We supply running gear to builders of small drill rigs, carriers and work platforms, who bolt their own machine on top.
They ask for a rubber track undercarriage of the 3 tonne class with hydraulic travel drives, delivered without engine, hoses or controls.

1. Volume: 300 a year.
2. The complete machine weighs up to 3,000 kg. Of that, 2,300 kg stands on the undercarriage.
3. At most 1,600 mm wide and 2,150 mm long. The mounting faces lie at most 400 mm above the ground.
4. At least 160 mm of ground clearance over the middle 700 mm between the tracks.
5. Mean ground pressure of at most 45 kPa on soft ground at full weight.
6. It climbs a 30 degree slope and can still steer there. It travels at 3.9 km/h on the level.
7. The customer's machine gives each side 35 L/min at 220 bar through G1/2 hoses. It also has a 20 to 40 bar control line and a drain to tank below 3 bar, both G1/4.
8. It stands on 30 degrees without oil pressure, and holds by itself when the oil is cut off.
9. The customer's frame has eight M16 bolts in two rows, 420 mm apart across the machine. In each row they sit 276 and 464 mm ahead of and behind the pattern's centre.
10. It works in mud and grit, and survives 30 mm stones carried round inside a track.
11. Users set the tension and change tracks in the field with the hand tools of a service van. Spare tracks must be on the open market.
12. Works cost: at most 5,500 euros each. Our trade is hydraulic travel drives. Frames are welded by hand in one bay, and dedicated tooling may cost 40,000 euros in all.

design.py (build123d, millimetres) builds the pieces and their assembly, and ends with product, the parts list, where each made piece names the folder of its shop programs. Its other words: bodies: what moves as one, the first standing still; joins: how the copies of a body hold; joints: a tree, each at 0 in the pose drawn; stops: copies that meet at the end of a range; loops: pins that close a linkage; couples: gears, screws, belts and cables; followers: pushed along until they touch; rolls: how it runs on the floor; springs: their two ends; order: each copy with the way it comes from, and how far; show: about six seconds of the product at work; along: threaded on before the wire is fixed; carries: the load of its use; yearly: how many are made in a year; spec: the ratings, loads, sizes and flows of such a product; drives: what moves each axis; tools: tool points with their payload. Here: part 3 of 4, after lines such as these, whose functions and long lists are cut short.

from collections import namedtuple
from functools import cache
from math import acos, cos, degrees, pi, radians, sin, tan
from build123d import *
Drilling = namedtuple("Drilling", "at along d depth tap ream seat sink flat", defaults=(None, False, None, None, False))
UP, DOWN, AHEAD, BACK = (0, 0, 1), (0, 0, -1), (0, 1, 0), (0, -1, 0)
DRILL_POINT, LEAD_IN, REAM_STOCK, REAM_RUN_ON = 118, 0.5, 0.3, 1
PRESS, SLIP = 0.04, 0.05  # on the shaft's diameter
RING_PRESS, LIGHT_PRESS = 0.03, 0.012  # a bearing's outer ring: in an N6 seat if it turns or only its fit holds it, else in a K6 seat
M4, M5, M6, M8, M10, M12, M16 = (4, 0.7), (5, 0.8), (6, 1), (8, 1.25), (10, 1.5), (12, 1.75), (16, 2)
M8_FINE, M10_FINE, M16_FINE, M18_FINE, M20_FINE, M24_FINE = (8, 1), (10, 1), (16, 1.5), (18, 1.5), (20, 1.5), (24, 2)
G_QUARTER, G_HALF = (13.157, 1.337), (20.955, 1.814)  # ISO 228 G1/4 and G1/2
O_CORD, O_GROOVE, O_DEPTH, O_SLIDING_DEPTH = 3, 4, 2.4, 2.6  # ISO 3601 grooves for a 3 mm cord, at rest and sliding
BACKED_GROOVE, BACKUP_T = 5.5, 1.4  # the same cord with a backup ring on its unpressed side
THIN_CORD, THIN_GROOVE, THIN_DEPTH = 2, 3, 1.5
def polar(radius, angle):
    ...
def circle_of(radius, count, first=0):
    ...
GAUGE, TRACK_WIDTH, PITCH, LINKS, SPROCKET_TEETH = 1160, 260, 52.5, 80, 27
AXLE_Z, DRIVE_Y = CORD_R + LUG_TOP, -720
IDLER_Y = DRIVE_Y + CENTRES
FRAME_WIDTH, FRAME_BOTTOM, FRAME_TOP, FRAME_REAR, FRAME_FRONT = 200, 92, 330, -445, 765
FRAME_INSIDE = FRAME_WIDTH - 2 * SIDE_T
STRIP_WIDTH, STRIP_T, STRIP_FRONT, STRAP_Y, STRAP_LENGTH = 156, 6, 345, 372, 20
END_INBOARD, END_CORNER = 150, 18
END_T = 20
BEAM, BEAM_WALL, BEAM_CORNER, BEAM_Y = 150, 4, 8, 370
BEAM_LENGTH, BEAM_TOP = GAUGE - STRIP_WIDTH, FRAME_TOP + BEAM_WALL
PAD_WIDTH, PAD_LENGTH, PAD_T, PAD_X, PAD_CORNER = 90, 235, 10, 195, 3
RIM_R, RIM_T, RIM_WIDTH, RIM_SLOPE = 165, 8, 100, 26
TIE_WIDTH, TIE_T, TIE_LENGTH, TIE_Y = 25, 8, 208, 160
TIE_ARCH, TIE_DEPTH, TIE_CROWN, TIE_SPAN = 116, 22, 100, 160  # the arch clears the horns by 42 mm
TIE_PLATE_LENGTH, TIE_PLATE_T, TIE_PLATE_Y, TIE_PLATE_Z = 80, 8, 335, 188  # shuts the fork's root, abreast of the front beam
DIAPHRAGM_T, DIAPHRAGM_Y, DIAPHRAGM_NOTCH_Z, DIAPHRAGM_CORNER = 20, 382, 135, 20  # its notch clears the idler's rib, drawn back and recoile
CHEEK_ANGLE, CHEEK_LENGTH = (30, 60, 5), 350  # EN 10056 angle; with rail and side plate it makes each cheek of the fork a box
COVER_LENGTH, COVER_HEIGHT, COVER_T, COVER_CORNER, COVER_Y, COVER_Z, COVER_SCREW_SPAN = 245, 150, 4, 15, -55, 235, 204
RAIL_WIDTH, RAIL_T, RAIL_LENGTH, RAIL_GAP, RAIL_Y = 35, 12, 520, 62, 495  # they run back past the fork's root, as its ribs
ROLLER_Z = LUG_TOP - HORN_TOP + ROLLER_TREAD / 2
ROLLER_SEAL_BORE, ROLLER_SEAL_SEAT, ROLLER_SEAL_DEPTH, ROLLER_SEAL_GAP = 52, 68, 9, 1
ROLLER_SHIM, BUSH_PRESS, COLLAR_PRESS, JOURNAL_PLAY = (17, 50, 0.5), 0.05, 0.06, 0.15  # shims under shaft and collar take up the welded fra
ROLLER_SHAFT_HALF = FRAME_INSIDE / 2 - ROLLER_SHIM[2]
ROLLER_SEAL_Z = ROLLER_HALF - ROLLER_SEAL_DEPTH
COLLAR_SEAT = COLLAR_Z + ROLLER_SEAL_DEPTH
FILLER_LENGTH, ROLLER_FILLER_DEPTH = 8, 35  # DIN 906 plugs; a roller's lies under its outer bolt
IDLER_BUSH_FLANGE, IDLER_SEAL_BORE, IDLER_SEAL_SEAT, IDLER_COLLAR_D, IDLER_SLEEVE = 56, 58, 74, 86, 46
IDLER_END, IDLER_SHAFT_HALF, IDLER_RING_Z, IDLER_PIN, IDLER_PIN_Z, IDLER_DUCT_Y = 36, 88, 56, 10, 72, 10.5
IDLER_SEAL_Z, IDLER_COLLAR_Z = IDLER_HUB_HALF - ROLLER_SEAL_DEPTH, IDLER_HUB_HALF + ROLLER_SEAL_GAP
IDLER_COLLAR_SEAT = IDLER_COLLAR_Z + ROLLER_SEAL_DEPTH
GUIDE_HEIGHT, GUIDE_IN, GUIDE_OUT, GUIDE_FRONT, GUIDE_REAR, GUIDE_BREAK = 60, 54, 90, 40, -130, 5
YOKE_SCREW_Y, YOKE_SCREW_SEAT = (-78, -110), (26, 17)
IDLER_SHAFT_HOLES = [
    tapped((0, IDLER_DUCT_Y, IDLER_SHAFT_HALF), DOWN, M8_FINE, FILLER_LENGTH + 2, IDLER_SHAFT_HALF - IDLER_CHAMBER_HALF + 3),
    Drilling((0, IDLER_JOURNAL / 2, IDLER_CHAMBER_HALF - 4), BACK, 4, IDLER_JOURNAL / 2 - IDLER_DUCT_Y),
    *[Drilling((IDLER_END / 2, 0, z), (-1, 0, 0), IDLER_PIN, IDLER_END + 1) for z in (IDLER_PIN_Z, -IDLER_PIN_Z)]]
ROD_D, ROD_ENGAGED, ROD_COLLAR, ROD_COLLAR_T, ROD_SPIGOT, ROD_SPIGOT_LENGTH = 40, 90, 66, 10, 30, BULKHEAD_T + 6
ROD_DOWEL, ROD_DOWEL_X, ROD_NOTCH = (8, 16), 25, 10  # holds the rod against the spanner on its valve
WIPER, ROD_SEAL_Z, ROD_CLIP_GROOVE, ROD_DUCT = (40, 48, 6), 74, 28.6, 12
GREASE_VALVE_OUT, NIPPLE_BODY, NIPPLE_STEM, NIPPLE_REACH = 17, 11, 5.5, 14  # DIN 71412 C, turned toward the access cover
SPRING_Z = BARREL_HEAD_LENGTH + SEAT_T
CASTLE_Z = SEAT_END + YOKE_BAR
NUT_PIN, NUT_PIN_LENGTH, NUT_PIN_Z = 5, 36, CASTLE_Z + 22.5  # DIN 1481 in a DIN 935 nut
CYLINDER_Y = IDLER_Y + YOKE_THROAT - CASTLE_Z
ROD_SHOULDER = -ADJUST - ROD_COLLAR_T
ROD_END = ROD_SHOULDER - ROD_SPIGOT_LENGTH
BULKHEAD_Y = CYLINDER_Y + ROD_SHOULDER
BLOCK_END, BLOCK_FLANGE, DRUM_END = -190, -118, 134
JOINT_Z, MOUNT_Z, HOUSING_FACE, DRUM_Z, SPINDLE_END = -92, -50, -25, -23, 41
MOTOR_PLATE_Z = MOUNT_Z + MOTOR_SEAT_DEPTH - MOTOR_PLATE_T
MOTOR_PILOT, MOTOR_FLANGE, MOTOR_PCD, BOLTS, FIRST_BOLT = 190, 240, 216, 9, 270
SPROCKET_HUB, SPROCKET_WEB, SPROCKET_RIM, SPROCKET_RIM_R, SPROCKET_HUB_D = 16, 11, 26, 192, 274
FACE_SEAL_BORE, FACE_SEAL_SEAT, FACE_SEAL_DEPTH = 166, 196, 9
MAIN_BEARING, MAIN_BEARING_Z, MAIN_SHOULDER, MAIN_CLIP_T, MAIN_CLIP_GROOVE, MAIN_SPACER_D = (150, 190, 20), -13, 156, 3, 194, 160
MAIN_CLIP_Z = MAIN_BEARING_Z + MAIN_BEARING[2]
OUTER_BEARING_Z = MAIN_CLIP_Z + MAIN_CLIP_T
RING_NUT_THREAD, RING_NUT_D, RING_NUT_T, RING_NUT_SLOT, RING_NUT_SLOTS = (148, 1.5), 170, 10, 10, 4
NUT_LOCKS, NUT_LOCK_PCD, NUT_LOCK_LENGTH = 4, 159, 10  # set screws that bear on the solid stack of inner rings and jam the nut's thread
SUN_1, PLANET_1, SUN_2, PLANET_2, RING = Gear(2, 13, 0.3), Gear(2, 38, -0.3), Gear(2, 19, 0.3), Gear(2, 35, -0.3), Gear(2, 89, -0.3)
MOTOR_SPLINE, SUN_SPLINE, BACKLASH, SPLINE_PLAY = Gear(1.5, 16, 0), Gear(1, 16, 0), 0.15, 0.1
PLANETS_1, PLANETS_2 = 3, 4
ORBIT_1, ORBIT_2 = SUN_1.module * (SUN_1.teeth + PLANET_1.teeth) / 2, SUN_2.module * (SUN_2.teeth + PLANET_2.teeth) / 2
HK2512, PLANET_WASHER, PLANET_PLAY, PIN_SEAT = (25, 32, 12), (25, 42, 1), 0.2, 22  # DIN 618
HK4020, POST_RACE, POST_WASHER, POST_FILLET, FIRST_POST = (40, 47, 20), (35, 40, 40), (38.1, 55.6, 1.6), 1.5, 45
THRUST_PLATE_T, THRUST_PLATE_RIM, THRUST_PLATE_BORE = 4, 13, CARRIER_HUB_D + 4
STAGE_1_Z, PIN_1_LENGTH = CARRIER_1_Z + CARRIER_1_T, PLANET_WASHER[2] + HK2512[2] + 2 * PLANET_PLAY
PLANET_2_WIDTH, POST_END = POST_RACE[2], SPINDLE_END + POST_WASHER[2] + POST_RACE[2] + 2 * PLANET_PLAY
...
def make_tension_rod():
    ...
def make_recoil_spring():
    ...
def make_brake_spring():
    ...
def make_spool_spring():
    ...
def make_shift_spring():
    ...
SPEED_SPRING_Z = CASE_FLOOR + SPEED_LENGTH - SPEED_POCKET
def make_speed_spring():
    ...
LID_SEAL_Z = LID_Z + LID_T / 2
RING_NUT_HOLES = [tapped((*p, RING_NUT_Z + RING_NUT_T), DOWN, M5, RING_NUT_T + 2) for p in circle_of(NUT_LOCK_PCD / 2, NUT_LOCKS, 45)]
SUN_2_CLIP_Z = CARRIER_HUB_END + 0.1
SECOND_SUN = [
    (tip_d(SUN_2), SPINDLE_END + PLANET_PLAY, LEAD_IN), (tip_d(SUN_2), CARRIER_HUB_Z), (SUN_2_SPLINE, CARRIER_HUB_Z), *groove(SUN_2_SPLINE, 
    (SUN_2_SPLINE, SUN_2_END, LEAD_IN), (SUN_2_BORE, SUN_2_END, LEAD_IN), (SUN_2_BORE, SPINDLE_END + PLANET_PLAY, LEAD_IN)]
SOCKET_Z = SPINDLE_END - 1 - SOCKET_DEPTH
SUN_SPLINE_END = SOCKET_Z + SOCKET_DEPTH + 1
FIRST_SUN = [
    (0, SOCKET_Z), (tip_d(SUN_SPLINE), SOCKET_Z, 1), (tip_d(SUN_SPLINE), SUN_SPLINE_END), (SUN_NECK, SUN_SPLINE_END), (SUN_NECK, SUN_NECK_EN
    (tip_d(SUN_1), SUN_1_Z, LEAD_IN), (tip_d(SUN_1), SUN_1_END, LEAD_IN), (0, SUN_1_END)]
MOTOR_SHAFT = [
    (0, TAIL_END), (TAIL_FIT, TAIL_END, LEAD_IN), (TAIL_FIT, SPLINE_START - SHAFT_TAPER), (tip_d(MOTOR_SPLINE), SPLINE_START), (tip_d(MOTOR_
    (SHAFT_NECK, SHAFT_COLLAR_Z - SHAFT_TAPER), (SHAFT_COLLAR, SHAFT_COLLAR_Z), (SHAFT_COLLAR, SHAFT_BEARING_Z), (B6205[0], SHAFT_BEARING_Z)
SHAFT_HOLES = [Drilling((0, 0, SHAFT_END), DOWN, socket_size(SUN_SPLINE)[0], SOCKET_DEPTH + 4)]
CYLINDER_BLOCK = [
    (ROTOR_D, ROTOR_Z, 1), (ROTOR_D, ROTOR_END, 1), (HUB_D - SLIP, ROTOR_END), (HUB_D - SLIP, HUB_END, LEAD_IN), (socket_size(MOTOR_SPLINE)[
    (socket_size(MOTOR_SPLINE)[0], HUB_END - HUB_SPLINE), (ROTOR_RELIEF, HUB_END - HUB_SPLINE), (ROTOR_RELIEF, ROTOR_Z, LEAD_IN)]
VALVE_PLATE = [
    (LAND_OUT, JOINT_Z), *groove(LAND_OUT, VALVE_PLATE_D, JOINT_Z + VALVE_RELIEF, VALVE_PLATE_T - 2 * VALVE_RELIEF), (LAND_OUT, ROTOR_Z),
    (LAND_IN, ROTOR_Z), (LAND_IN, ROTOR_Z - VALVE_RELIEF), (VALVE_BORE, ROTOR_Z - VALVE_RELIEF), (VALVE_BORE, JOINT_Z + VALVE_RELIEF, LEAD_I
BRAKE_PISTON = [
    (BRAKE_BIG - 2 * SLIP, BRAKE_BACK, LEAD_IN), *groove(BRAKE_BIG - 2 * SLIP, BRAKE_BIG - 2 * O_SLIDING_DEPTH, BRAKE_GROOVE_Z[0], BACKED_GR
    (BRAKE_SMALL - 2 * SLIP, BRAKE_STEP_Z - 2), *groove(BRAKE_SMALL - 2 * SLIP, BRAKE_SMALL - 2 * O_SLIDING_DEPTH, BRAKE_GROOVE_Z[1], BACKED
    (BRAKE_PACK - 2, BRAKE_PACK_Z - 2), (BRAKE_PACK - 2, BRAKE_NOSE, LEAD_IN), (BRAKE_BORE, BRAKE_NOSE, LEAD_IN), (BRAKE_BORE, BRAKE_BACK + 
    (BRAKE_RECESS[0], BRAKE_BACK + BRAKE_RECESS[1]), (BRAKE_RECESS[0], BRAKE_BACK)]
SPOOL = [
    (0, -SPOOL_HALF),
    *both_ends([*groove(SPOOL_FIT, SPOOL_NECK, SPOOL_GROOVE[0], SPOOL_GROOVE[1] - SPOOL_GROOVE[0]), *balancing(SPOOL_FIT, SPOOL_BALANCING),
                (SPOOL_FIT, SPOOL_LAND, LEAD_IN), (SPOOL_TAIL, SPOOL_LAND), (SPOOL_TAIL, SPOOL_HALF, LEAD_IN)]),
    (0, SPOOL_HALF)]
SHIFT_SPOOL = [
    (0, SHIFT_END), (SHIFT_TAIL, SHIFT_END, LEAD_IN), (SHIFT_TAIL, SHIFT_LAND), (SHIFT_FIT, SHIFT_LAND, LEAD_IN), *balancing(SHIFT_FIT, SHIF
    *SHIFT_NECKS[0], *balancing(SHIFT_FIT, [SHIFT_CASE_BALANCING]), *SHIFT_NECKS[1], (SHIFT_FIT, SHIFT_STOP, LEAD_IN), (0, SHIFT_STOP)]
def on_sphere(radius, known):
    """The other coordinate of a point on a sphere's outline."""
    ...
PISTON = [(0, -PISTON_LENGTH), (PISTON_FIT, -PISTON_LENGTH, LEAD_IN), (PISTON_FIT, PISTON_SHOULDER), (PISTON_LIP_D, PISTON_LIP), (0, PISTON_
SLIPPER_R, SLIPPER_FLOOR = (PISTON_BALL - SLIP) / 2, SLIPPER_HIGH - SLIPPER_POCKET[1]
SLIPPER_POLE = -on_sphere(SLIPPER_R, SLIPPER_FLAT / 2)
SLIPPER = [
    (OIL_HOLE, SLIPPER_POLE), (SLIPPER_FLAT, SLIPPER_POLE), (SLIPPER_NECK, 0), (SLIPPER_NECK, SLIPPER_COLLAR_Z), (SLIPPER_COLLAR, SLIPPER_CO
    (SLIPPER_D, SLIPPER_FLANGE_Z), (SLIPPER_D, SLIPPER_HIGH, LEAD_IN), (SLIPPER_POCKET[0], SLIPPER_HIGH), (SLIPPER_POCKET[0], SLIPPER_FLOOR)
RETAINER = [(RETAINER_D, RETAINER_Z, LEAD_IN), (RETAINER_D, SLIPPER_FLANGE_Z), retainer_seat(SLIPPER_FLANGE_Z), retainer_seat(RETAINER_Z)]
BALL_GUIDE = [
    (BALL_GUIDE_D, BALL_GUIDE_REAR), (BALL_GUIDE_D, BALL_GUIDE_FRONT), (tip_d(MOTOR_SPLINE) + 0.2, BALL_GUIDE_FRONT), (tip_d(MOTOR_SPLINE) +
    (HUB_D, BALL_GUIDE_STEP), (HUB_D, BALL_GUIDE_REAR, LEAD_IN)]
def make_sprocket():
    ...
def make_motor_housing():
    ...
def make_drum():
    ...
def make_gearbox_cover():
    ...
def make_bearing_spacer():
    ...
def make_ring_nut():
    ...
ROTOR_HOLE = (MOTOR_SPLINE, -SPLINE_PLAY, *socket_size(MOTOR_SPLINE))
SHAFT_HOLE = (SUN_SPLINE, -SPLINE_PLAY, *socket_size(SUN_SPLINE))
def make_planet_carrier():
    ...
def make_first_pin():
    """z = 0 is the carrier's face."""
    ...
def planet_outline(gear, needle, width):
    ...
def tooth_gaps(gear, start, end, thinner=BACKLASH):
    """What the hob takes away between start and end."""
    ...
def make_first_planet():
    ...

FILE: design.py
def make_second_planet():
    with BuildPart() as planet:
        revolve(half_section(planet_outline(PLANET_2, HK4020, PLANET_2_WIDTH)), Axis.Z)
        add(tooth_gaps(PLANET_2, 0, PLANET_2_WIDTH), mode=Mode.SUBTRACT)
    return planet.part


def make_first_sun():
    with BuildPart() as sun:
        revolve(half_section(FIRST_SUN), Axis.Z)
        add([tooth_gaps(SUN_1, SUN_1_Z, SUN_1_END), tooth_gaps(SUN_SPLINE, SOCKET_Z, SUN_SPLINE_END, 0)], mode=Mode.SUBTRACT)
    return sun.part


def make_second_sun():
    with BuildPart() as sun:
        revolve(half_section(SECOND_SUN), Axis.Z)
        add(tooth_gaps(SUN_2, SPINDLE_END, SUN_2_END), mode=Mode.SUBTRACT)
    return sun.part


def thrust_plate_holes(orbit, count):
    return [Drilling((*p, THRUST_PLATE_T), DOWN, 5.5, THRUST_PLATE_T + 1, sink=11.2) for p in circle_of(orbit, count)]


def thrust_plate_outline(orbit):
    with BuildSketch() as outline:
        Circle(orbit + THRUST_PLATE_RIM)
        Circle(THRUST_PLATE_BORE / 2, mode=Mode.SUBTRACT)
    return outline.sketch


def make_first_thrust_plate():
    with BuildPart() as plate:
        extrude(thrust_plate_outline(ORBIT_1), THRUST_PLATE_T)
        add(drilled(thrust_plate_holes(ORBIT_1, PLANETS_1)), mode=Mode.SUBTRACT)
    return plate.part


def make_second_thrust_plate():
    with BuildPart() as plate:
        extrude(thrust_plate_outline(ORBIT_2), THRUST_PLATE_T)
        add(drilled(thrust_plate_holes(ORBIT_2, PLANETS_2)), mode=Mode.SUBTRACT)
    return plate.part


def make_motor_shaft():
    with BuildPart() as shaft:
        revolve(half_section(MOTOR_SHAFT), Axis.Z)
        add([tooth_gaps(MOTOR_SPLINE, SPLINE_START - SHAFT_TAPER, SPLINE_END + SHAFT_TAPER, 0), *drilled(SHAFT_HOLES)], mode=Mode.SUBTRACT)
        extrude(Pos(0, 0, SOCKET_Z) * toothed(*SHAFT_HOLE), SOCKET_DEPTH, dir=UP, mode=Mode.SUBTRACT)
    return shaft.part


def make_cylinder_block():
    with BuildPart() as block:
        revolve(half_section(CYLINDER_BLOCK), Axis.Z)
        extrude(Pos(0, 0, ROTOR_Z) * toothed(*ROTOR_HOLE), HUB_END - ROTOR_Z, dir=UP, mode=Mode.SUBTRACT)
        with BuildSketch(Plane.XY.offset(ROTOR_Z)):
            with Locations(*LOBES):
                Circle(LOBE_D / 2)
        extrude(amount=LOBE_LENGTH, mode=Mode.SUBTRACT)
        add(drilled(ROTOR_HOLES), mode=Mode.SUBTRACT)
    return block.part


def make_piston():
    """z = 0 is its socket's centre; the lip is swaged round the slipper's ball."""
    with BuildPart() as piston:
        revolve(half_section(PISTON), Axis.Z)
        Sphere(PISTON_BALL / 2, mode=Mode.SUBTRACT)
        add(drilled(PISTON_HOLES), mode=Mode.SUBTRACT)
    return piston.part


def make_slipper():
    """z = 0 is its ball's centre; the flat on the ball keeps the oil way open as it tilts."""
    with BuildPart() as slipper:
        Sphere(SLIPPER_R)
        split(bisect_by=Plane.XY.offset(SLIPPER_POLE), keep=Keep.TOP)
        Cylinder(OIL_HOLE / 2, PISTON_BALL, mode=Mode.SUBTRACT)
        revolve(half_section(SLIPPER), Axis.Z)
    return slipper.part


def make_retainer_plate():
    """z = 0 is the plane of the slippers' balls."""
    with BuildPart() as plate:
        revolve(half_section(RETAINER), Axis.Z)
        add(drilled(RETAINER_HOLES), mode=Mode.SUBTRACT)
    return plate.part


def make_ball_guide():
    """z = 0 is its sphere's centre."""
    with BuildPart() as guide:
        revolve(half_section(BALL_GUIDE), Axis.Z)
        Sphere(BALL_GUIDE_R, mode=Mode.INTERSECT)
    return guide.part


SPEED_FIT = SPEED_D - PISTON_PLAY


def make_speed_piston():
    """Its crown is at z = 0, and its skirt toward -z."""
    r, floor = SPEED_FIT / 2, SPEED_POCKET - SPEED_LENGTH
    rim = (r, on_sphere(SPEED_DOME, r) - SPEED_DOME)
    with BuildPart() as piston:
        with BuildSketch(Plane.XZ):
            with BuildLine():
                RadiusArc((0, 0), rim, SPEED_DOME)
                Polyline(rim, (r, LEAD_IN - SPEED_LENGTH), (r - LEAD_IN, -SPEED_LENGTH), (PISTON_HOLLOW / 2, -SPEED_LENGTH), (PISTON_HOLLOW / 2, floor), (0, floor), (0, 0))
            make_face()
        revolve(axis=Axis.Z)
    return piston.part


SWASH_BLANK = [
    (SWASH_TOP_D, SWASH_TOP), (SWASH_D, CASE_FLOOR - SWASH_RECESS[1]), (SWASH_D, CASE_FLOOR, 1), (SWASH_RECESS[0], CASE_FLOOR, LEAD_IN), (SWASH_RECESS[0], CASE_FLOOR - SWASH_RECESS[1]),
    (SWASH_BORE, CASE_FLOOR - SWASH_RECESS[1]), (SWASH_BORE, SWASH_TOP)]


def make_swash_plate():
    with BuildPart() as swash:
        revolve(half_section(SWASH_BLANK), Axis.Z)
        split(bisect_by=SWASH_FACE, keep=Keep.TOP)
        split(bisect_by=SWASH_HEEL, keep=Keep.BOTTOM)
        with BuildSketch(SWASH_FACE):
            with Locations((0, SWASH_EYE_Y)):
                Circle(SWASH_EYE[0] / 2)
        extrude(amount=SWASH_EYE[1], mode=Mode.SUBTRACT)
        with Locations(*PIVOTS):
            Sphere(PIVOT_BALL / 2, mode=Mode.SUBTRACT)
    return swash.part


def kidneys(z, span, width=KIDNEY, count=1):
    """Slots on the pistons' circle, at both ports; several to a port are spread over the kidney's length."""
    pitch = (KIDNEY_ARC - span) / max(count - 1, 1)
    with BuildSketch(Plane.XY.offset(z)) as slots:
        for middle in (port + (k - (count - 1) / 2) * pitch for port in (0, 180) for k in range(count)):
            with BuildLine(mode=Mode.PRIVATE) as arc:
                CenterArc((0, 0), PISTON_PCD / 2, middle - span / 2, span)
            SlotArc(arc.edge(), width)
    return slots.sketch

def make_valve_plate():
    with BuildPart() as plate:
        revolve(half_section(VALVE_PLATE), Axis.Z)
        extrude(kidneys(ROTOR_Z, KIDNEY_ARC), WEB_SUNK, dir=DOWN, mode=Mode.SUBTRACT)
        extrude(kidneys(JOINT_Z, KIDNEY_WINDOW_ARC, KIDNEY_WINDOW, KIDNEY_WINDOWS), VALVE_PLATE_T, dir=UP, mode=Mode.SUBTRACT)
        with BuildSketch(Plane.XY.offset(JOINT_Z)):
            Rectangle(VENT[0], VALVE_PLATE_D + 1)
        extrude(amount=VENT[1], mode=Mode.SUBTRACT)
        add(drilled(VALVE_PLATE_HOLES), mode=Mode.SUBTRACT)
    return plate.part


def make_brake_piston():
    with BuildPart() as piston:
        revolve(half_section(BRAKE_PISTON), Axis.Z)
        add(drilled(BRAKE_PISTON_HOLES), mode=Mode.SUBTRACT)
    return piston.part


def make_brake_plate():
    with BuildPart() as plate:
        with BuildSketch():
            Circle(BRAKE_PACK / 2)
            with Locations(*EAR_PLACES):
                Circle(EAR_D / 2 - 0.25)
            Circle(ROTOR_D / 2 + 1, mode=Mode.SUBTRACT)
        extrude(amount=BRAKE_PLATE_T)
    return plate.part


BLOCK_SLOPE = tan(radians(BLOCK_DRAFT))


def block_outline():
    """The block where it stands on its flange: straight in front and behind, with arched ends."""
    with BuildSketch(Plane.XY.offset(BLOCK_FLANGE)) as outline:
        Rectangle(BLOCK_LENGTH + 1, BLOCK_WIDTH)
        for way in (1, -1):
            with Locations(Location((way * (BLOCK_LENGTH / 2 - BLOCK_END_R), 0), 90)):
                Circle(BLOCK_END_R, mode=Mode.INTERSECT)
        fillet(outline.vertices().group_by(Axis.Y)[0], BLOCK_REAR_CORNER)
        fillet(outline.vertices().group_by(Axis.Y)[-1], BLOCK_FRONT_CORNER)
    return outline.sketch


def boss(d, x, z, reach):
    """A round boss along y at x and its twin at -x. They run down to the flange with draft, as does their face, so that they leave the sand."""
    centre = Vector(x, z)
    side = centre + polar(d / 2, -BLOCK_DRAFT)
    foot = Vector(side.X + (BLOCK_FLANGE - side.Y) * BLOCK_SLOPE, BLOCK_FLANGE)

    def twin(p):
        return Vector(-p.X, p.Y)

    with BuildPart() as lug:
        with BuildSketch(Plane.XZ):
            with BuildLine():
                Polyline(side, foot, twin(foot), twin(side))
                if x:
                    saddle = Vector(0, z - on_sphere(d / 2 + BOSS_SADDLE, x))
                    crown, dip = centre - (0, d / 2), centre + (saddle - centre).normalized() * d / 2
                    ThreePointArc(side, crown, dip)
                    ThreePointArc(dip, saddle + (0, BOSS_SADDLE), twin(dip))
                    ThreePointArc(twin(dip), twin(crown), twin(side))
                else:
                    ThreePointArc(side, centre - (0, d / 2), twin(side))
            make_face()
        extrude(amount=abs(reach) + 1, dir=(0, reach, 0))
        split(bisect_by=Plane((0, reach, BLOCK_FLANGE), z_dir=(0, reach, -abs(reach) * BLOCK_SLOPE)), keep=Keep.BOTTOM)
        front = lug.faces().sort_by(Axis.Y)[-(reach > 0)]
        fillet(front.edges().sort_by(Axis.Z)[:-1], BOSS_EDGE)
    return lug.part


@cache
def block_casting():
    """The valve block as it leaves the sand, with stock on its end and round its flange."""
    rim = MOTOR_PILOT + 2 * BLOCK_RIM_STOCK
    with BuildPart() as casting:
        extrude(block_outline(), BLOCK_FLANGE - BLOCK_END + BLOCK_STOCK, dir=DOWN)
        draft(casting.faces().filter_by(Plane.XY, reverse=True), Plane((0, 0, BLOCK_FLANGE), z_dir=DOWN), BLOCK_DRAFT)
        fillet(casting.edges().group_by(Axis.Z)[0], BLOCK_EDGE)
        add([boss(PORT_BOSS_D, PORT_X, SPOOL_Z, PORT_BOSS_REACH), boss(BRAKE_BOSS_D, 0, SPOOL_Z, -BRAKE_BOSS_REACH), boss(RELIEF_BOSS_D, RELIEF_X, RELIEF_Z, -RELIEF_BOSS_REACH)])
        fillet(casting.edges(Select.NEW).filter_by(lambda e: e.center().Z < BLOCK_FLANGE - 1), BLOCK_FILLET)
        revolve(half_section([(0, BLOCK_FLANGE), (rim, BLOCK_FLANGE), (rim + 1, BLOCK_PARTING), (rim, JOINT_Z + BLOCK_STOCK, 1), (0, JOINT_Z + BLOCK_STOCK)]), Axis.Z)
        fillet(casting.faces().filter_by(Plane.XY).sort_by(Axis.Z)[1].inner_wires()[0].edges(), BLOCK_FILLET)
    return casting.part


def cored_way(way):
    """It begins and ends outside the casting, behind a cartridge's boss and ahead of a port's."""
    with BuildPart() as passage:
        with BuildLine() as path:
            FilletPolyline((way * RELIEF_X, -RELIEF_BOSS_REACH - SPOT_APPROACH, RELIEF_Z), (way * RELIEF_X, LINK_Y, RELIEF_Z),
                           (way * PORT_X, LINK_Y, SPOOL_Z), (way * PORT_X, PORT_BOSS_REACH + SPOT_APPROACH, SPOOL_Z), radius=CORED_BEND)
        with BuildSketch(Plane(path.vertices().sort_by(Axis.Y)[0].center(), z_dir=AHEAD)):
            Circle(CORED_WAY / 2)
        sweep(path=path.wire())
    return passage.part


TAIL_SEAT, TAIL_POCKET = NK2016[1] - RING_PRESS, NK2016[0] + 3
VALVE_BLANK = [
    (0, BLOCK_END), (BLOCK_RIM, BLOCK_END), (BLOCK_RIM, JOINT_Z, 1), (TAIL_SEAT, JOINT_Z, LEAD_IN), (TAIL_SEAT, TAIL_BEARING_Z), (TAIL_POCKET, TAIL_BEARING_Z),
    (TAIL_POCKET, TAIL_FLOOR), (0, TAIL_FLOOR)]


def dowel_slot():
    """The second dowel's room lies along the line between the two, so that it only clocks the block."""
    with BuildSketch(Plane.XY.offset(JOINT_Z)) as slot:
        with Locations(BLOCK_DOWELS[1]):
            SlotOverall(DOWEL_SLOT, BLOCK_DOWEL[0] + PISTON_PLAY)
    return slot.sketch


def make_valve_block():
    with BuildPart() as block:
        add(block_casting())
        add([cored_way(way) for way in (1, -1)], mode=Mode.SUBTRACT)
        revolve(half_section(VALVE_BLANK), Axis.Z, mode=Mode.INTERSECT)
        with Locations(*[(x, 0, SPOOL_Z) for x in RING_GALLERY_X]):
            Cylinder(RING_GALLERY[0] / 2, RING_GALLERY[1], rotation=(0, 90, 0), mode=Mode.SUBTRACT)
        extrude(kidneys(JOINT_Z, FEED_ARC), FEED_DEPTH, dir=DOWN, mode=Mode.SUBTRACT)
        extrude(dowel_slot(), DOWEL_DEPTH, dir=DOWN, mode=Mode.SUBTRACT)
        for cutter in drilled([*SPOT_FACES, *BLOCK_HOLES, *CHECK_OUTLETS]):
            add(cutter, mode=Mode.SUBTRACT)
    return block.part


def make_spool():
    with BuildPart() as spool:
        revolve(half_section(SPOOL), Axis.Z)
        for way in (1, -1):
            with BuildSketch(Plane.XZ.offset(way * SPOOL_D / 2)):
                with Locations((0, SPOOL_GROOVE[1]), (0, -SPOOL_GROOVE[1])):
                    SlotOverall(2 * NOTCH_LENGTH, NOTCH_WIDTH, rotation=90)
            extrude(amount=-way * NOTCH_DEPTH, mode=Mode.SUBTRACT)
        add(drilled(SPOOL_HOLES), mode=Mode.SUBTRACT)
    return spool.part


def make_shift_spool():
    """Its two grooves are linked inside, through orifices that damp the shift."""
    with BuildPart() as spool:
        revolve(half_section(SHIFT_SPOOL), Axis.Z)
        add(drilled(SHIFT_SPOOL_HOLES), mode=Mode.SUBTRACT)
    return spool.part


# ---- Bought parts
def plain(outline):
    with BuildPart() as part:
        revolve(half_section(outline), Axis.Z)
    return part.part


def inner_ring(size):
    return plain(ring(size[0], size[0] + 0.32 * (size[1] - size[0]), size[2]))


def outer_ring(size):
    return plain(ring(size[0] + 0.32 * (size[1] - size[0]) + 0.6, size[1], size[2]))


def socket_screw(d, length, head=None, key=None, sunk=False):
    """Cap screws, countersunk screws and plugs; head is (diameter, height)."""
    head_d, high = head or (round(1.5 * d + 0.6 * (d < 12)), d)
    crown = [(d, -high), (head_d, 0), (0, 0)] if sunk else [(d, 0), (head_d, 0), (head_d, high, high / 10), (0, high)]
    with BuildPart() as screw:
        revolve(half_section([(0, -length), (d, -length, 0.6), *crown]), Axis.Z)
        with BuildSketch(Plane.XY.offset(0 if sunk else high)):
            RegularPolygon((key or d - 2) / 2, 6, major_radius=False)
        extrude(amount=-0.45 * d, mode=Mode.SUBTRACT)
    return screw.part


def set_screw(d, length):
    with BuildPart() as screw:
        revolve(half_section([(0, -length), (d, -length, 0.15 * d), (d, 0, LEAD_IN), (0, 0)]), Axis.Z)
        with BuildSketch():
            RegularPolygon(d / 4, 6, major_radius=False)
        extrude(amount=-0.6 * d, mode=Mode.SUBTRACT)
    return screw.part


def make_damping_orifice():
    with BuildPart() as screw:
        add(set_screw(M6[0], DAMPER_LENGTH))
        Hole(DAMPER_BORE / 2)
    return screw.part


def hex_head(flats, high, z=0):
    corner = flats / cos(pi / 6)
    with BuildPart() as head:
        with BuildSketch(Plane.XY.offset(z)):
            RegularPolygon(flats / 2, 6, major_radius=False)
        extrude(amount=high)
        revolve(half_section([(0, z), (corner + 0.2, z), (corner + 0.2, z + high, (corner - flats) / 2), (0, z + high)]), Axis.Z, mode=Mode.INTERSECT)
    return head.part


def hex_bolt(d, length, flats, high):
    with BuildPart() as bolt:
        revolve(half_section([(0, -length), (d, -length, 0.6), (d, 0), (0, 0)]), Axis.Z)
        add(hex_head(flats, high))
    return bolt.part


def dowel(d, length):
    return plain([(0, 0), (d, 0, d / 10), (d, length, d / 10), (0, length)])


def o_ring(bore, cord):
    with BuildPart() as seal:
        Torus((bore + cord) / 2, cord / 2)
    return seal.part


def circlip(bore, outside, thick):
    with BuildPart() as clip:
        revolve(half_section(ring(bore, outside, thick)), Axis.Z, 340)
    return clip.part


def lip_seal(bore, outside, width):
    """DIN 3760, its open side at z = 0."""
    wall = (outside - bore) / 4
    return plain([(outside, 0), (outside, width, LEAD_IN), (bore + wall / 2, width), (bore, width / 3), (bore, width / 6), (bore + wall, width / 6), (bore + 1.5 * wall, 0.7 * width),
                  (outside - wall, 0.7 * width), (outside - wall, 0)])


def face_seal(bore, seat, length):
    """One half of a floating seal: an L-shaped iron ring and the rubber ring that loads it; z = length is the lapped face."""
    neck = bore + (seat - bore) * 0.3
    return plain([(neck, 1), (neck + 2, 0), (seat, 0, 1), (seat, length - 4, 1), (neck + 2, length - 4), (neck + 2, length - 2.5), (seat - 3, length - 2.5), (seat - 3, length), (bore, length), (bore, 1)])


def make_castle_nut():
    with BuildPart() as nut:
        add(hex_head(36, 19))
        Cylinder(17, 27, align=(Align.CENTER, Align.CENTER, Align.MIN))
        with Locations((0, 0, 27)):
            for angle in (0, 60, 120):
                Box(36, 5.5, 16, rotation=(0, 0, angle), mode=Mode.SUBTRACT)
            Hole(M24_FINE[0] / 2)
    return nut.part


def make_grease_valve():
    with BuildPart() as valve:
        revolve(half_section([(0, -12), (M16_FINE[0], -12, 1), (M16_FINE[0], GREASE_VALVE_OUT, 1), (M10_FINE[0], GREASE_VALVE_OUT), (M10_FINE[0], GREASE_VALVE_OUT - 8), (0, GREASE_VALVE_OUT - 8)]), Axis.Z)
        add(hex_head(22, 7, 1.5))
    return valve.part


def make_grease_nipple():
    """Its taper thread points to -z, and its head to +x."""
    with BuildPart() as nipple:
        Box(NIPPLE_BODY, NIPPLE_BODY, NIPPLE_BODY, align=(Align.CENTER, Align.CENTER, Align.MIN))
        revolve(half_section([(0, -NIPPLE_STEM), (M10_FINE[0], -NIPPLE_STEM, 0.6), (M10_FINE[0], 0), (0, 0)]), Axis.Z)
        head = plain([(0, 0), (7, 0), (7, 7), (4.8, 8), (4.8, 9.5), (6.5, 11), (4, NIPPLE_REACH), (0, NIPPLE_REACH)])
        add(Pos(0, 0, NIPPLE_BODY / 2) * Rot(0, 90, 0) * head)
    return nipple.part


def make_stop_screw():
    """Its dog point seats in the pilot port, and the oil passes through its key's socket."""
    with BuildPart() as screw:
        revolve(half_section([(0, -STOP_SCREW_LENGTH), (11.5, -STOP_SCREW_LENGTH), (11.5, -4), (G_QUARTER[0], -4), (G_QUARTER[0], 0, LEAD_IN), (0, 0)]), Axis.Z)
        with BuildSketch():
            RegularPolygon(3, 6, major_radius=False)
        extrude(amount=-STOP_SCREW_LENGTH, mode=Mode.SUBTRACT)
    return screw.part


def make_check_valve():
    """z = 0 is its nose; the ball and spring inside are left out"""
    nose, length = CHECK_NOSE
    return plain([(nose, 0), (nose, length - LEAD_IN), (DUCT, length + LEAD_IN), (DUCT, CHECK_LENGTH), (CHECK_BORE, CHECK_LENGTH), (CHECK_BORE, 0)])


def make_friction_disc():
    """The steel core and its two grooved linings are drawn as one"""
    with BuildPart() as disc:
        with BuildSketch():
            Circle(BRAKE_PACK / 2 - 1)
            Circle(ROTOR_D / 2 + 1, mode=Mode.SUBTRACT)
            with Locations(*LOBES):
                Circle(LOBE_D / 2 - 0.25)
        extrude(amount=BRAKE_DISC_T)
    return disc.part


def make_relief_valve():
    """z = 0 is the spot face on its boss."""
    body_d, body_length = RELIEF_BODY
    with BuildPart() as valve:
        revolve(half_section([(0, -RELIEF_NOSE), (16, -RELIEF_NOSE, 1), (16, 8 - RELIEF_NOSE), (12, 8 - RELIEF_NOSE), (12, -24), (15, -24), (15, -14), (M20_FINE[0], -14, 0.6), (M20_FINE[0], 0),
                              (body_d, 0, LEAD_IN), (body_d, body_length, 1.5), (0, body_length)]), Axis.Z)
        add(hex_head(*RELIEF_HEAD, body_length))
    return valve.part


def make_working_port_plug():
    (collar, collar_t), (flats, high) = PORT_PLUG_COLLAR, PORT_PLUG_HEAD
    with BuildPart() as plug:
        revolve(half_section([(0, -12), (G_HALF[0], -12, 0.6), (G_HALF[0], 0), (collar, 0), (collar, collar_t, LEAD_IN), (0, collar_t)]), Axis.Z)
        add(hex_head(flats, high, collar_t))
    return plug.part


def make_rating_plate():
    with BuildPart() as tag:
        with BuildSketch():
            RectangleRounded(*TAG[:2], 3)
        extrude(amount=TAG[2])
    return tag.part


# ---- Places. The left side comes first in every list.
SIDES = {"left": -1, "right": 1}
FLIP = Rot(0, 180, 0)


def axle(way, y, z):
    """On a track's middle, with z outward and y ahead."""
    return Plane((way * GAUGE / 2, y, z), x_dir=(0, 0, -way), z_dir=(way, 0, 0)).location


def on_hole(hole, depth=0):
    """For what goes into a hole: z points out of it."""
    return Plane(hole.at, z_dir=-Vector(hole.along)).location * Pos(0, 0, -depth)


def planet_places(planet, orbit, count, first, z):
    """Each planet is turned so that its teeth lie in the ring's gaps."""
    return [Pos(*polar(orbit, a), z + PLANET_PLAY) * Rot(0, 0, a - a * RING.teeth / planet.teeth) for a in (first + k * 360 / count for k in range(count))]


def each(bases, *places):
    return [base * place for base in bases for place in places]


def at_height(points, z, turn=Rot(0, 0, 0)):
    return [Pos(*p, z) * turn for p in points]


FRAMES = [Pos(way * GAUGE / 2, 0, 0) for way in SIDES.values()]
DRIVES = [axle(way, DRIVE_Y, AXLE_Z) for way in SIDES.values()]
IDLERS = [axle(way, IDLER_Y, AXLE_Z) for way in SIDES.values()]
ROLLERS = [axle(way, y, ROLLER_Z) for way in SIDES.values() for y in ROLLER_YS]
ROLLER_ENDS, IDLER_ENDS = each(ROLLERS, Pos(), FLIP), each(IDLERS, Pos(), FLIP)
TENSIONERS = each(FRAMES, Pos(0, CYLINDER_Y, AXLE_Z) * Rot(-90, 0, 0))
COVERS = [axle(way, COVER_Y, COVER_Z) * Pos(0, 0, FRAME_WIDTH / 2) for way in SIDES.values()]
BRACKETS = [Pos(way * GAUGE / 2, DRIVE_Y, AXLE_Z) * Rot(0, 90, 0) for way in SIDES.values()]
ALONG_X, ALONG_Y = Rot(0, 90, 0) * Rot(0, 0, 90), Rot(90, 0, 0)
SPOOLS = each(DRIVES, Pos(0, 0, SPOOL_Z) * Rot(0, 90, 0))
SHIFT_SPOOLS = each(DRIVES, Pos(0, 0, RELIEF_Z) * Rot(-90, 0, 0))
FIRST_CARRIER = 180  # with both suns, it stands half a turn round, so that all teeth mesh
FIRST_STAGES = each(DRIVES, Rot(0, 0, FIRST_CARRIER))
PINS_1, POST_FEET = at_height(circle_of(ORBIT_1, PLANETS_1, FIRST_CARRIER), STAGE_1_Z), at_height(POSTS, SPINDLE_END)
GEARS_1 = planet_places(PLANET_1, ORBIT_1, PLANETS_1, FIRST_CARRIER, STAGE_1_Z + PLANET_WASHER[2])
GEARS_2 = planet_places(PLANET_2, ORBIT_2, PLANETS_2, FIRST_POST, SPINDLE_END + POST_WASHER[2])
PISTON_BALLS = [Pos(x, y, BALL_Z + y * tan(radians(SWASH_ANGLE))) for x, y in PISTON_PLACES]
HOUSING_PLUGS, BLOCK_PLUGS, FLANGE_PLUGS = ([on_hole(h, PLUG_LENGTH + 0.5) for h in holes] for holes in (HOUSING_GALLERIES, [BRAKE_DUCT], FLANGE_GALLERIES))
CHECKS, CHECK_PLUGS = ([on_hole(h, depth) for h in SHIFT_FEEDS] for depth in (CAP_FACE - CHECK_X, LEAD_IN))
SMALL_PORTS = [on_hole(h) for h in (PILOT_PORT, *DRAIN_PORTS)]

if __name__ == "__main__":
    def placed(part, places):
        return [place * part for place in places]

    assembly = Compound(children=[
        FRAMES[0] * make_left_outer_plate(),  # Left outer plate-1
        FRAMES[0] * make_left_inner_plate(),  # Left inner plate-1
        FRAMES[1] * make_right_inner_plate(),  # Right inner plate-1
        FRAMES[1] * make_right_outer_plate(),  # Right outer plate-1
        *placed(make_top_strip(), each(FRAMES, Pos(0, FRAME_REAR, FRAME_TOP))),  # Top strip
        *placed(make_cross_strap(), each(FRAMES, Pos(0, STRAP_Y, FRAME_TOP + STRIP_T / 2) * ALONG_X)),  # Cross strap
        *placed(make_end_plate(), [frame * Pos(0, FRAME_REAR - END_T / 2, 0) * Rot(0, 0, turn) * ALONG_Y for frame, turn in zip(FRAMES, (180, 0))]),  # End plate
        *placed(make_end_rib(), each(FRAMES, Pos(0, FRAME_REAR, TIE_ARCH))),  # End rib
        BRACKETS[0] * Pos(0, 0, -MOTOR_PLATE_Z) * make_left_motor_plate(),  # Left motor plate-1
        BRACKETS[1] * Pos(0, 0, MOTOR_PLATE_Z) * make_motor_plate(),  # Motor plate-1
        *placed(make_motor_rim(), [BRACKETS[0] * Pos(0, 0, END_INBOARD - RIM_WIDTH), BRACKETS[1] * Pos(0, 0, -END_INBOARD)]),  # Motor rim
        *placed(make_bulkhead(), each(FRAMES, Pos(0, BULKHEAD_Y, AXLE_Z) * ALONG_Y)),  # Bulkhead
        *placed(make_guide_rail(), each(FRAMES, *[Pos(x * (FRAME_INSIDE - RAIL_WIDTH) / 2, RAIL_Y, AXLE_Z + z * (RAIL_GAP + RAIL_T) / 2) * ALONG_Y for x in (-1, 1) for z in (-1, 1)])),  # Guide rail
        *placed(make_tie_bar(), each(FRAMES, *[Pos(0, y, 0) * ALONG_Y for y in (-TIE_Y, TIE_Y)])),  # Tie bar
        *placed(make_tie_plate(), each(FRAMES, Pos(0, TIE_PLATE_Y, TIE_PLATE_Z))),  # Tie plate
        *placed(make_fork_diaphragm(), each(FRAMES, Pos(0, DIAPHRAGM_Y + DIAPHRAGM_T, 0) * ALONG_Y)),  # Fork diaphragm
        *placed(make_cheek_angle(), each(FRAMES, *[Pos(0, CHEEK_Y, 0) * Rot(0, 0, turn) * Pos(FRAME_INSIDE / 2 - CHEEK_ANGLE[0], 0, RAIL_FOOT - CHEEK_ANGLE[1]) * ALONG_Y for turn in (180, 0)])),  # Cheek angle
        *placed(make_cross_beam(), [Pos(0, y, BEAM_TOP - BEAM / 2) * ALONG_X for y in (-BEAM_Y, BEAM_Y)]),  # Cross beam
        *placed(make_pad(), [Pos(0, y, BEAM_TOP) * Rot(0, 0, turn) * Pos(PAD_X, 0, 0) for y in (-BEAM_Y, BEAM_Y) for turn in (180, 0)]),  # Pad
        *placed(make_access_cover(), COVERS),  # Access cover
        *placed(hex_bolt(8, 12, 13, 5.3), each(COVERS, *[Pos(0, way * COVER_SCREW_SPAN / 2, COVER_T) for way in (1, -1)])),  # Cover bolt
        *placed(make_track(), each(FRAMES, Pos(0, DRIVE_Y, AXLE_Z))),  # Track

        *placed(make_roller_shell(), ROLLERS),  # Roller shell
        *placed(make_roller_shaft(), ROLLERS),  # Roller shaft
        *placed(make_roller_bush(), ROLLER_ENDS),  # Roller bush
        *placed(make_roller_collar(), ROLLER_ENDS),  # Roller collar
        *placed(roller_seal := face_seal(ROLLER_SEAL_BORE, ROLLER_SEAL_SEAT, ROLLER_SEAL_DEPTH + ROLLER_SEAL_GAP / 2), each(ROLLER_ENDS, Pos(0, 0, ROLLER_SEAL_Z))),  # Shell seal ring
        *placed(roller_seal, each(ROLLER_ENDS, Pos(0, 0, COLLAR_SEAT) * FLIP)),  # Collar seal ring
        *placed(set_screw(M10_FINE[0], FILLER_LENGTH), each(ROLLERS, Pos(0, 0, ROLLER_SHAFT_HALF - ROLLER_FILLER_DEPTH))),  # Roller oil plug
        *placed(plain(ring(*ROLLER_SHIM)), each(ROLLER_ENDS, Pos(0, 0, ROLLER_SHAFT_HALF))),  # Roller shim
        *placed(plain(ring(17, 30, 3)), each(ROLLER_ENDS, Pos(0, 0, FRAME_WIDTH / 2))),  # Roller washer
        *placed(socket_screw(16, 35), each(ROLLER_ENDS, Pos(0, 0, FRAME_WIDTH / 2 + 3))),  # Roller bolt

        *placed(make_idler_wheel(), IDLERS),  # Idler wheel
        *placed(make_idler_shaft(), IDLERS),  # Idler shaft
        *placed(make_idler_bush(), IDLER_ENDS),  # Idler bush
        *placed(make_idler_collar(), IDLER_ENDS),  # Idler collar
        *placed(idler_seal := face_seal(IDLER_SEAL_BORE, IDLER_SEAL_SEAT, ROLLER_SEAL_DEPTH + ROLLER_SEAL_GAP / 2), each(IDLER_ENDS, Pos(0, 0, IDLER_SEAL_Z))),  # Idler seal ring
        *placed(idler_seal, each(IDLER_ENDS, Pos(0, 0, IDLER_COLLAR_SEAT) * FLIP)),  # Idler collar seal ring
        *placed(o_ring(IDLER_END - 2 * THIN_DEPTH, THIN_CORD), each(IDLER_ENDS, Pos(0, 0, IDLER_RING_Z))),  # Idler O-ring

        *placed(set_screw(M8_FINE[0], FILLER_LENGTH), each(IDLERS, on_hole(IDLER_SHAFT_HOLES[0]))),  # Idler oil plug
        *placed(make_guide_block(), IDLER_ENDS),  # Guide block
        *placed(plain(ring(IDLER_PIN - 4, IDLER_PIN, GUIDE_HEIGHT)), each(IDLER_ENDS, Pos(-GUIDE_HEIGHT / 2, 0, IDLER_PIN_Z) * Rot(0, 90, 0))),  # Spring pin
        *placed(make_yoke(), IDLERS),  # Yoke
        *placed(socket_screw(16, 35), each(IDLER_ENDS, *[Pos(0, y, GUIDE_OUT - YOKE_SCREW_SEAT[1]) for y in YOKE_SCREW_Y])),  # Yoke screw
        *placed(make_spring_seat(), TENSIONERS),  # Spring seat
        *placed(make_recoil_spring(), each(TENSIONERS, Pos(0, 0, SPRING_Z))),  # Recoil spring
        *placed(make_spring_collar(), TENSIONERS),  # Spring collar
        *placed(make_grease_cylinder(), TENSIONERS),  # Grease cylinder
        *placed(make_castle_nut(), each(TENSIONERS, Pos(0, 0, CASTLE_Z) * Rot(0, 0, 90))),  # Castle nut
        *placed(plain(ring(NUT_PIN - 2, NUT_PIN, NUT_PIN_LENGTH)), each(TENSIONERS, Pos(0, NUT_PIN_LENGTH / 2, NUT_PIN_Z) * Rot(90, 0, 0))),  # Nut pin
        *placed(lip_seal(*WIPER), each(TENSIONERS, Pos(0, 0, WIPER[2]) * FLIP)),  # Rod wiper seal
        *placed(make_tension_rod(), TENSIONERS),  # Tension rod
        *placed(dowel(*ROD_DOWEL), each(TENSIONERS, Pos(ROD_DOWEL_X, 0, ROD_SHOULDER - ROD_DOWEL[1] / 2))),  # Rod dowel
        *placed(o_ring(35, O_CORD), each(TENSIONERS, Pos(0, 0, ROD_SEAL_Z + BACKED_GROOVE - O_GROOVE / 2))),  # Rod O-ring
        *placed(plain(ring(ROD_D - 2 * O_DEPTH, ROD_D - 2 * SLIP, BACKUP_T)), each(TENSIONERS, Pos(0, 0, ROD_SEAL_Z))),  # Backup ring
        *placed(circlip(ROD_CLIP_GROOVE, 37, 1.5), each(TENSIONERS, Pos(0, 0, ROD_CLIP_Z))),  # Rod circlip
        *placed(plain(ring(16.2, 22, 1.5)), each(TENSIONERS, Pos(0, 0, ROD_END) * FLIP)),  # Copper washer
        *placed(make_grease_valve(), each(TENSIONERS, Pos(0, 0, ROD_END) * FLIP)),  # Grease valve
        *placed(make_grease_nipple(), [place * Pos(0, 0, ROD_END - GREASE_VALVE_OUT) * Rot(180, 0, turn) for place, turn in zip(TENSIONERS, (180, 0))]),  # Grease nipple

        *placed(make_motor_housing(), DRIVES),  # Motor housing
        *placed(socket_screw(12, 40), each(DRIVES, *at_height(MOTOR_BOLTS, MOTOR_PLATE_Z, FLIP))),  # Motor screw
        *placed(dowel(GALLERY, PLUG_LENGTH), each(DRIVES, *HOUSING_PLUGS)),  # Gallery plug
        *placed(dowel(SPEED_RISER, PLUG_LENGTH), each(DRIVES, on_hole(HOUSING_RISER, PLUG_LENGTH + 0.5))),  # Riser plug
        *placed(drive_seal := face_seal(FACE_SEAL_BORE, FACE_SEAL_SEAT, FACE_SEAL_DEPTH + (DRUM_Z - HOUSING_FACE) / 2), each(DRIVES, Pos(0, 0, HOUSING_FACE - FACE_SEAL_DEPTH))),  # Housing seal ring
        *placed(drive_seal, each(DRIVES, Pos(0, 0, DRUM_Z + FACE_SEAL_DEPTH) * FLIP)),  # Drum seal ring
        *placed(inner_ring(MAIN_BEARING), each(DRIVES, Pos(0, 0, MAIN_BEARING_Z), Pos(0, 0, OUTER_BEARING_Z))),  # Main bearing inner ring
        *placed(outer_ring(MAIN_BEARING), each(DRIVES, Pos(0, 0, MAIN_BEARING_Z), Pos(0, 0, OUTER_BEARING_Z))),  # Main bearing outer ring
        *placed(circlip(MAIN_CLIP_GROOVE - 2 * CLIP_WIDTH, MAIN_CLIP_GROOVE, MAIN_CLIP_T), each(DRIVES, Pos(0, 0, MAIN_CLIP_Z))),  # Drum circlip
        *placed(make_bearing_spacer(), DRIVES),  # Bearing spacer
        *placed(make_ring_nut(), DRIVES),  # Ring nut
        *placed(set_screw(M5[0], NUT_LOCK_LENGTH), each(DRIVES, *[on_hole(h, RING_NUT_T - NUT_LOCK_LENGTH) for h in RING_NUT_HOLES])),  # Nut set screw
        *placed(make_drum(), DRIVES),  # Drum
        *placed(make_sprocket(), DRIVES),  # Sprocket
        *placed(socket_screw(12, 30), each(DRIVES, *at_height(SPROCKET_BOLTS, SPROCKET_HUB / 2))),  # Sprocket screw
        *placed(make_gearbox_cover(), DRIVES),  # Gearbox cover
        *placed(o_ring(185, O_CORD), each(DRIVES, Pos(0, 0, LID_SEAL_Z))),  # Cover O-ring
        *placed(circlip(LID_CLIP_GROOVE - 2 * CLIP_WIDTH, LID_CLIP_GROOVE, LID_CLIP_T), each(DRIVES, Pos(0, 0, LID_Z + LID_T))),  # Cover circlip
        *placed(socket_screw(M18_FINE[0], 10, (26, OIL_PLUG_HEAD), 8), each(DRIVES, *[on_hole(h, OIL_PLUG_HEAD) for h in LID_HOLES])),  # Oil plug
        *placed(plain(ring(*POST_WASHER)), each(DRIVES, *POST_FEET)),  # Second thrust washer
        *placed(plain(ring(*POST_RACE)), each(each(DRIVES, *POST_FEET), Pos(0, 0, POST_WASHER[2]))),  # Post race
        *placed(make_second_planet(), each(DRIVES, *GEARS_2)),  # Second planet gear
        *placed(plain(ring(HK4020[0] + PISTON_PLAY, *HK4020[1:])), each(each(DRIVES, *GEARS_2), Pos(), Pos(0, 0, HK4020[2]))),  # Second needle bearing
        *placed(make_second_thrust_plate(), each(DRIVES, Pos(0, 0, POST_END) * Rot(0, 0, FIRST_POST))),  # Second thrust plate
        *placed(plate_screw := socket_screw(5, 12, (11.2, 3.1), 3, True), each(DRIVES, *at_height(POSTS, POST_END + THRUST_PLATE_T))),  # Second plate screw
        *placed(make_second_sun(), FIRST_STAGES),  # Second sun gear
        *placed(circlip(SUN_2_GROOVE, 49, SUN_2_CLIP_T), each(DRIVES, Pos(0, 0, SUN_2_CLIP_Z))),  # Sun circlip
        *placed(make_planet_carrier(), FIRST_STAGES),  # Planet carrier
        *placed(make_first_pin(), each(DRIVES, *PINS_1)),  # First pin
        *placed(plain(ring(*PLANET_WASHER)), each(DRIVES, *PINS_1)),  # First thrust washer
        *placed(make_first_planet(), each(DRIVES, *GEARS_1)),  # First planet gear
        *placed(plain(ring(*HK2512)), each(DRIVES, *GEARS_1)),  # First needle bearing
        *placed(make_first_thrust_plate(), each(FIRST_STAGES, Pos(0, 0, STAGE_1_Z + PIN_1_LENGTH))),  # First thrust plate
        *placed(plate_screw, each(each(DRIVES, *PINS_1), Pos(0, 0, PIN_1_LENGTH + THRUST_PLATE_T))),  # First plate screw
        *placed(make_first_sun(), FIRST_STAGES),  # First sun gear

        *placed(make_motor_shaft(), DRIVES),  # Motor shaft
        *placed(inner_ring(B6205), each(DRIVES, Pos(0, 0, SHAFT_BEARING_Z))),  # Shaft bearing inner ring
        *placed(outer_ring(B6205), each(DRIVES, Pos(0, 0, SHAFT_BEARING_Z))),  # Shaft bearing outer ring
        *placed(plain(ring(*NK2016)), each(DRIVES, Pos(0, 0, TAIL_BEARING_Z))),  # Tail needle bearing
        *placed(lip_seal(*SHAFT_SEAL), each(DRIVES, Pos(0, 0, SHAFT_SEAL_Z))),  # Shaft seal
        *placed(make_cylinder_block(), DRIVES),  # Cylinder block
        *placed(make_piston(), each(DRIVES, *PISTON_BALLS)),  # Piston
        *placed(make_slipper(), each(each(DRIVES, *PISTON_BALLS), Rot(SWASH_ANGLE, 0, 0))),  # Slipper
        *placed(make_retainer_plate(), each(DRIVES, BALL_PLANE.location)),  # Retainer plate
        *placed(make_ball_guide(), each(DRIVES, Pos(0, 0, BALL_Z))),  # Ball guide
        *placed(plain(ring(*WAVE_SPRING)), each(DRIVES, Pos(0, 0, ROTOR_END))),  # Wave spring
        *placed(make_swash_plate(), DRIVES),  # Swash plate
        *placed(Sphere((PIVOT_BALL - PISTON_PLAY) / 2), each(DRIVES, *[Pos(p) for p in PIVOTS])),  # Pivot ball
        *placed(make_speed_piston(), each(DRIVES, Pos(0, SPEED_Y, CASE_FLOOR) * FLIP)),  # Speed piston
        *placed(make_speed_spring(), each(DRIVES, Pos(0, SPEED_Y, SPEED_SPRING_Z))),  # Speed spring
        *placed(make_valve_plate(), DRIVES),  # Valve plate
        *placed(dowel(*VALVE_PIN), each(DRIVES, Pos(*VALVE_PIN_AT, ROTOR_Z - 1 - VALVE_PIN[1]))),  # Valve plate pin
        *placed(make_friction_disc(), each(DRIVES, *[Pos(0, 0, BRAKE_FLOOR - (k + 1) * BRAKE_PAIR) for k in range(BRAKE_DISCS)])),  # Friction disc
        *placed(make_brake_plate(), each(DRIVES, *[Pos(0, 0, BRAKE_FLOOR - k * BRAKE_PAIR - BRAKE_PLATE_T) for k in range(BRAKE_DISCS + 1)])),  # Brake plate
        *placed(make_brake_piston(), DRIVES),  # Brake piston
        *placed(o_ring(126.5, O_CORD), each(DRIVES, Pos(0, 0, BRAKE_SEAL_Z[0]))),  # Large brake O-ring
        *placed(o_ring(114.5, O_CORD), each(DRIVES, Pos(0, 0, BRAKE_SEAL_Z[1]))),  # Small brake O-ring
        *placed(plain(ring(BRAKE_BIG - 2 * O_SLIDING_DEPTH, BRAKE_BIG, BACKUP_T)), each(DRIVES, Pos(0, 0, BRAKE_GROOVE_Z[0]))),  # Large brake backup ring
        *placed(plain(ring(BRAKE_SMALL - 2 * O_SLIDING_DEPTH, BRAKE_SMALL, BACKUP_T)), each(DRIVES, Pos(0, 0, BRAKE_GROOVE_Z[1] + BACKED_GROOVE - BACKUP_T))),  # Small brake backup ring
        *placed(make_brake_spring(), each(DRIVES, *at_height(BRAKE_SPRING_PLACES, JOINT_Z))),  # Brake spring
        *placed(make_valve_block(), DRIVES),  # Valve block
        *placed(o_ring(JOINT_SEAL_D - THIN_CORD, THIN_CORD), each(DRIVES, Pos(0, 0, JOINT_Z + THIN_DEPTH / 2))),  # Block O-ring
        *placed(o_ring(GALLERY, THIN_CORD), each(DRIVES, *at_height((BRAKE_WAY, SPEED_WAY), JOINT_Z + THIN_DEPTH / 2))),  # Gallery O-ring
        *placed(dowel(*BLOCK_DOWEL), each(DRIVES, *at_height(BLOCK_DOWELS, JOINT_Z - BLOCK_DOWEL[1] / 2))),  # Block dowel
        *placed(socket_screw(10, 35), each(DRIVES, *at_height(BLOCK_SCREWS, BLOCK_FLANGE + BLOCK_SCREW_SEAT[1], FLIP))),  # Block screw
        *placed(dowel(DUCT, PLUG_LENGTH), each(DRIVES, *BLOCK_PLUGS)),  # Block plug
        *placed(dowel(FLANGE_GALLERY, PLUG_LENGTH), each(DRIVES, *FLANGE_PLUGS)),  # Flange plug
        *placed(dowel(FINE_DUCT, PLUG_LENGTH), each(DRIVES, on_hole(SHIFT_RISER, PLUG_LENGTH + 0.5))),  # Shift riser plug
        *placed(plain(ring(BLEED, DUCT, PLUG_LENGTH)), each(DRIVES, on_hole(BRAKE_RISER, PLUG_LENGTH + 0.5))),  # Brake restrictor
        *placed(make_spool(), SPOOLS),  # Counterbalance spool
        *placed(make_damping_orifice(), each(each(SPOOLS, Pos(), FLIP), Pos(0, 0, SPOOL_HALF - LEAD_IN))),  # Damping orifice
        *placed(plain(ring(*SPOOL_WASHER)), each(each(SPOOLS, Pos(), FLIP), Pos(0, 0, SPOOL_LAND))),  # Spool washer
        *placed(make_spool_spring(), each(each(SPOOLS, Pos(), FLIP), Pos(0, 0, SPOOL_SPRING_Z))),  # Spool spring
        *placed(socket_screw(CAP_SCREW[0], CAP_THREAD, CAP_HEAD, CAP_KEY), each(each(SPOOLS, Pos(), FLIP), Pos(0, 0, SPOOL_STOP + CAP_THREAD))),  # Spool cap
        *placed(make_shift_spool(), SHIFT_SPOOLS),  # Shift spool
        *placed(set_screw(M4[0], SHIFT_PLUG_LENGTH), each(SHIFT_SPOOLS, Pos(0, 0, SHIFT_STOP - 0.5))),  # Shift spool plug
        *placed(make_shift_spring(), each(SHIFT_SPOOLS, Pos(0, 0, SHIFT_FLOOR))),  # Shift spring
        *placed(make_stop_screw(), each(SHIFT_SPOOLS, Pos(0, 0, SHIFT_STOP + STOP_SCREW_LENGTH))),  # Shift stop screw
        *placed(make_check_valve(), each(DRIVES, *CHECKS)),  # Check valve
        *placed(set_screw(M10_FINE[0], FILLER_LENGTH), each(DRIVES, *CHECK_PLUGS)),  # Check plug
        *placed(make_relief_valve(), each(DRIVES, *[on_hole(h) for h in RELIEF_PORTS])),  # Relief valve
        *placed(make_working_port_plug(), each(DRIVES, *[on_hole(h) for h in WORKING_PORTS])),  # Working port plug
        *placed(socket_screw(G_QUARTER[0], 8, SMALL_PLUG_HEAD, 6), each(DRIVES, *SMALL_PORTS)),  # Pilot port plug
        *placed(make_rating_plate(), each(DRIVES, Pos(0, TAG_Y, BLOCK_END) * FLIP)),  # Rating plate
    ])

# Copies to a side, where there is more than one.
COUNT = {
    "Guide rail": 4, "Tie bar": 2, "Cheek angle": 2, "Cover bolt": 2, "Roller shell": 3, "Roller shaft": 3, "Roller oil plug": 3,
    **dict.fromkeys(("Roller bush", "Roller collar", "Shell seal ring", "Collar seal ring", "Roller shim", "Roller washer", "Roller bolt"), 6),
    **dict.fromkeys(("Idler bush", "Idler collar", "Idler seal ring", "Idler collar seal ring", "Idler O-ring", "Guide block", "Spring pin", "Main bearing inner ring", "Main bearing outer ring",
                     "Oil plug", "Pivot ball", "Gallery O-ring", "Block dowel", "Flange plug", "Check valve", "Check plug", "Damping orifice", "Spool washer", "Spool spring", "Spool cap", "Relief valve", "Working port plug"), 2),
    **dict.fromkeys(("First pin", "First thrust washer", "First planet gear", "First needle bearing", "First plate screw"), PLANETS_1),
    **dict.fromkeys(("Post race", "Second thrust washer", "Second planet gear", "Second plate screw"), PLANETS_2), "Second needle bearing": 2 * PLANETS_2,
    "Yoke screw": 4, "Motor screw": BOLTS, "Sprocket screw": BOLTS, "Gallery plug": len(HOUSING_PLUGS), "Block screw": len(BLOCK_SCREWS), "Pilot port plug": len(SMALL_PORTS),
    "Friction disc": BRAKE_DISCS, "Brake plate": BRAKE_DISCS + 1, "Nut set screw": NUT_LOCKS, "Piston": PISTONS, "Slipper": PISTONS, "Brake spring": BRAKE_SPRINGS}
bodies, joins, joints, stops, loops, couples, followers, springs, drives, flows, frame_steps, steps = {"frame": []}, [], [], [], [], [], [], [], [], [], [], []


def point(place, x=0, y=0, z=0):
    return [round(v, 3) for v in (place * Pos(x, y, z)).position]


def direction(place, x=0, y=0, z=1):
    return [round(v, 5) for v in (place * Pos(x, y, z)).position - place.position]


def put(copies, way=None, travel=60, **more):
    return {"put": [copies] if isinstance(copies, str) else copies, **({"from": list(way), "travel": travel} if way else {}), **more}


def unit(name, inside, way, travel):
    """A unit that is built on the bench and then put in."""
    return [{"group": name, "steps": inside}, put("@" + name, way, travel)]
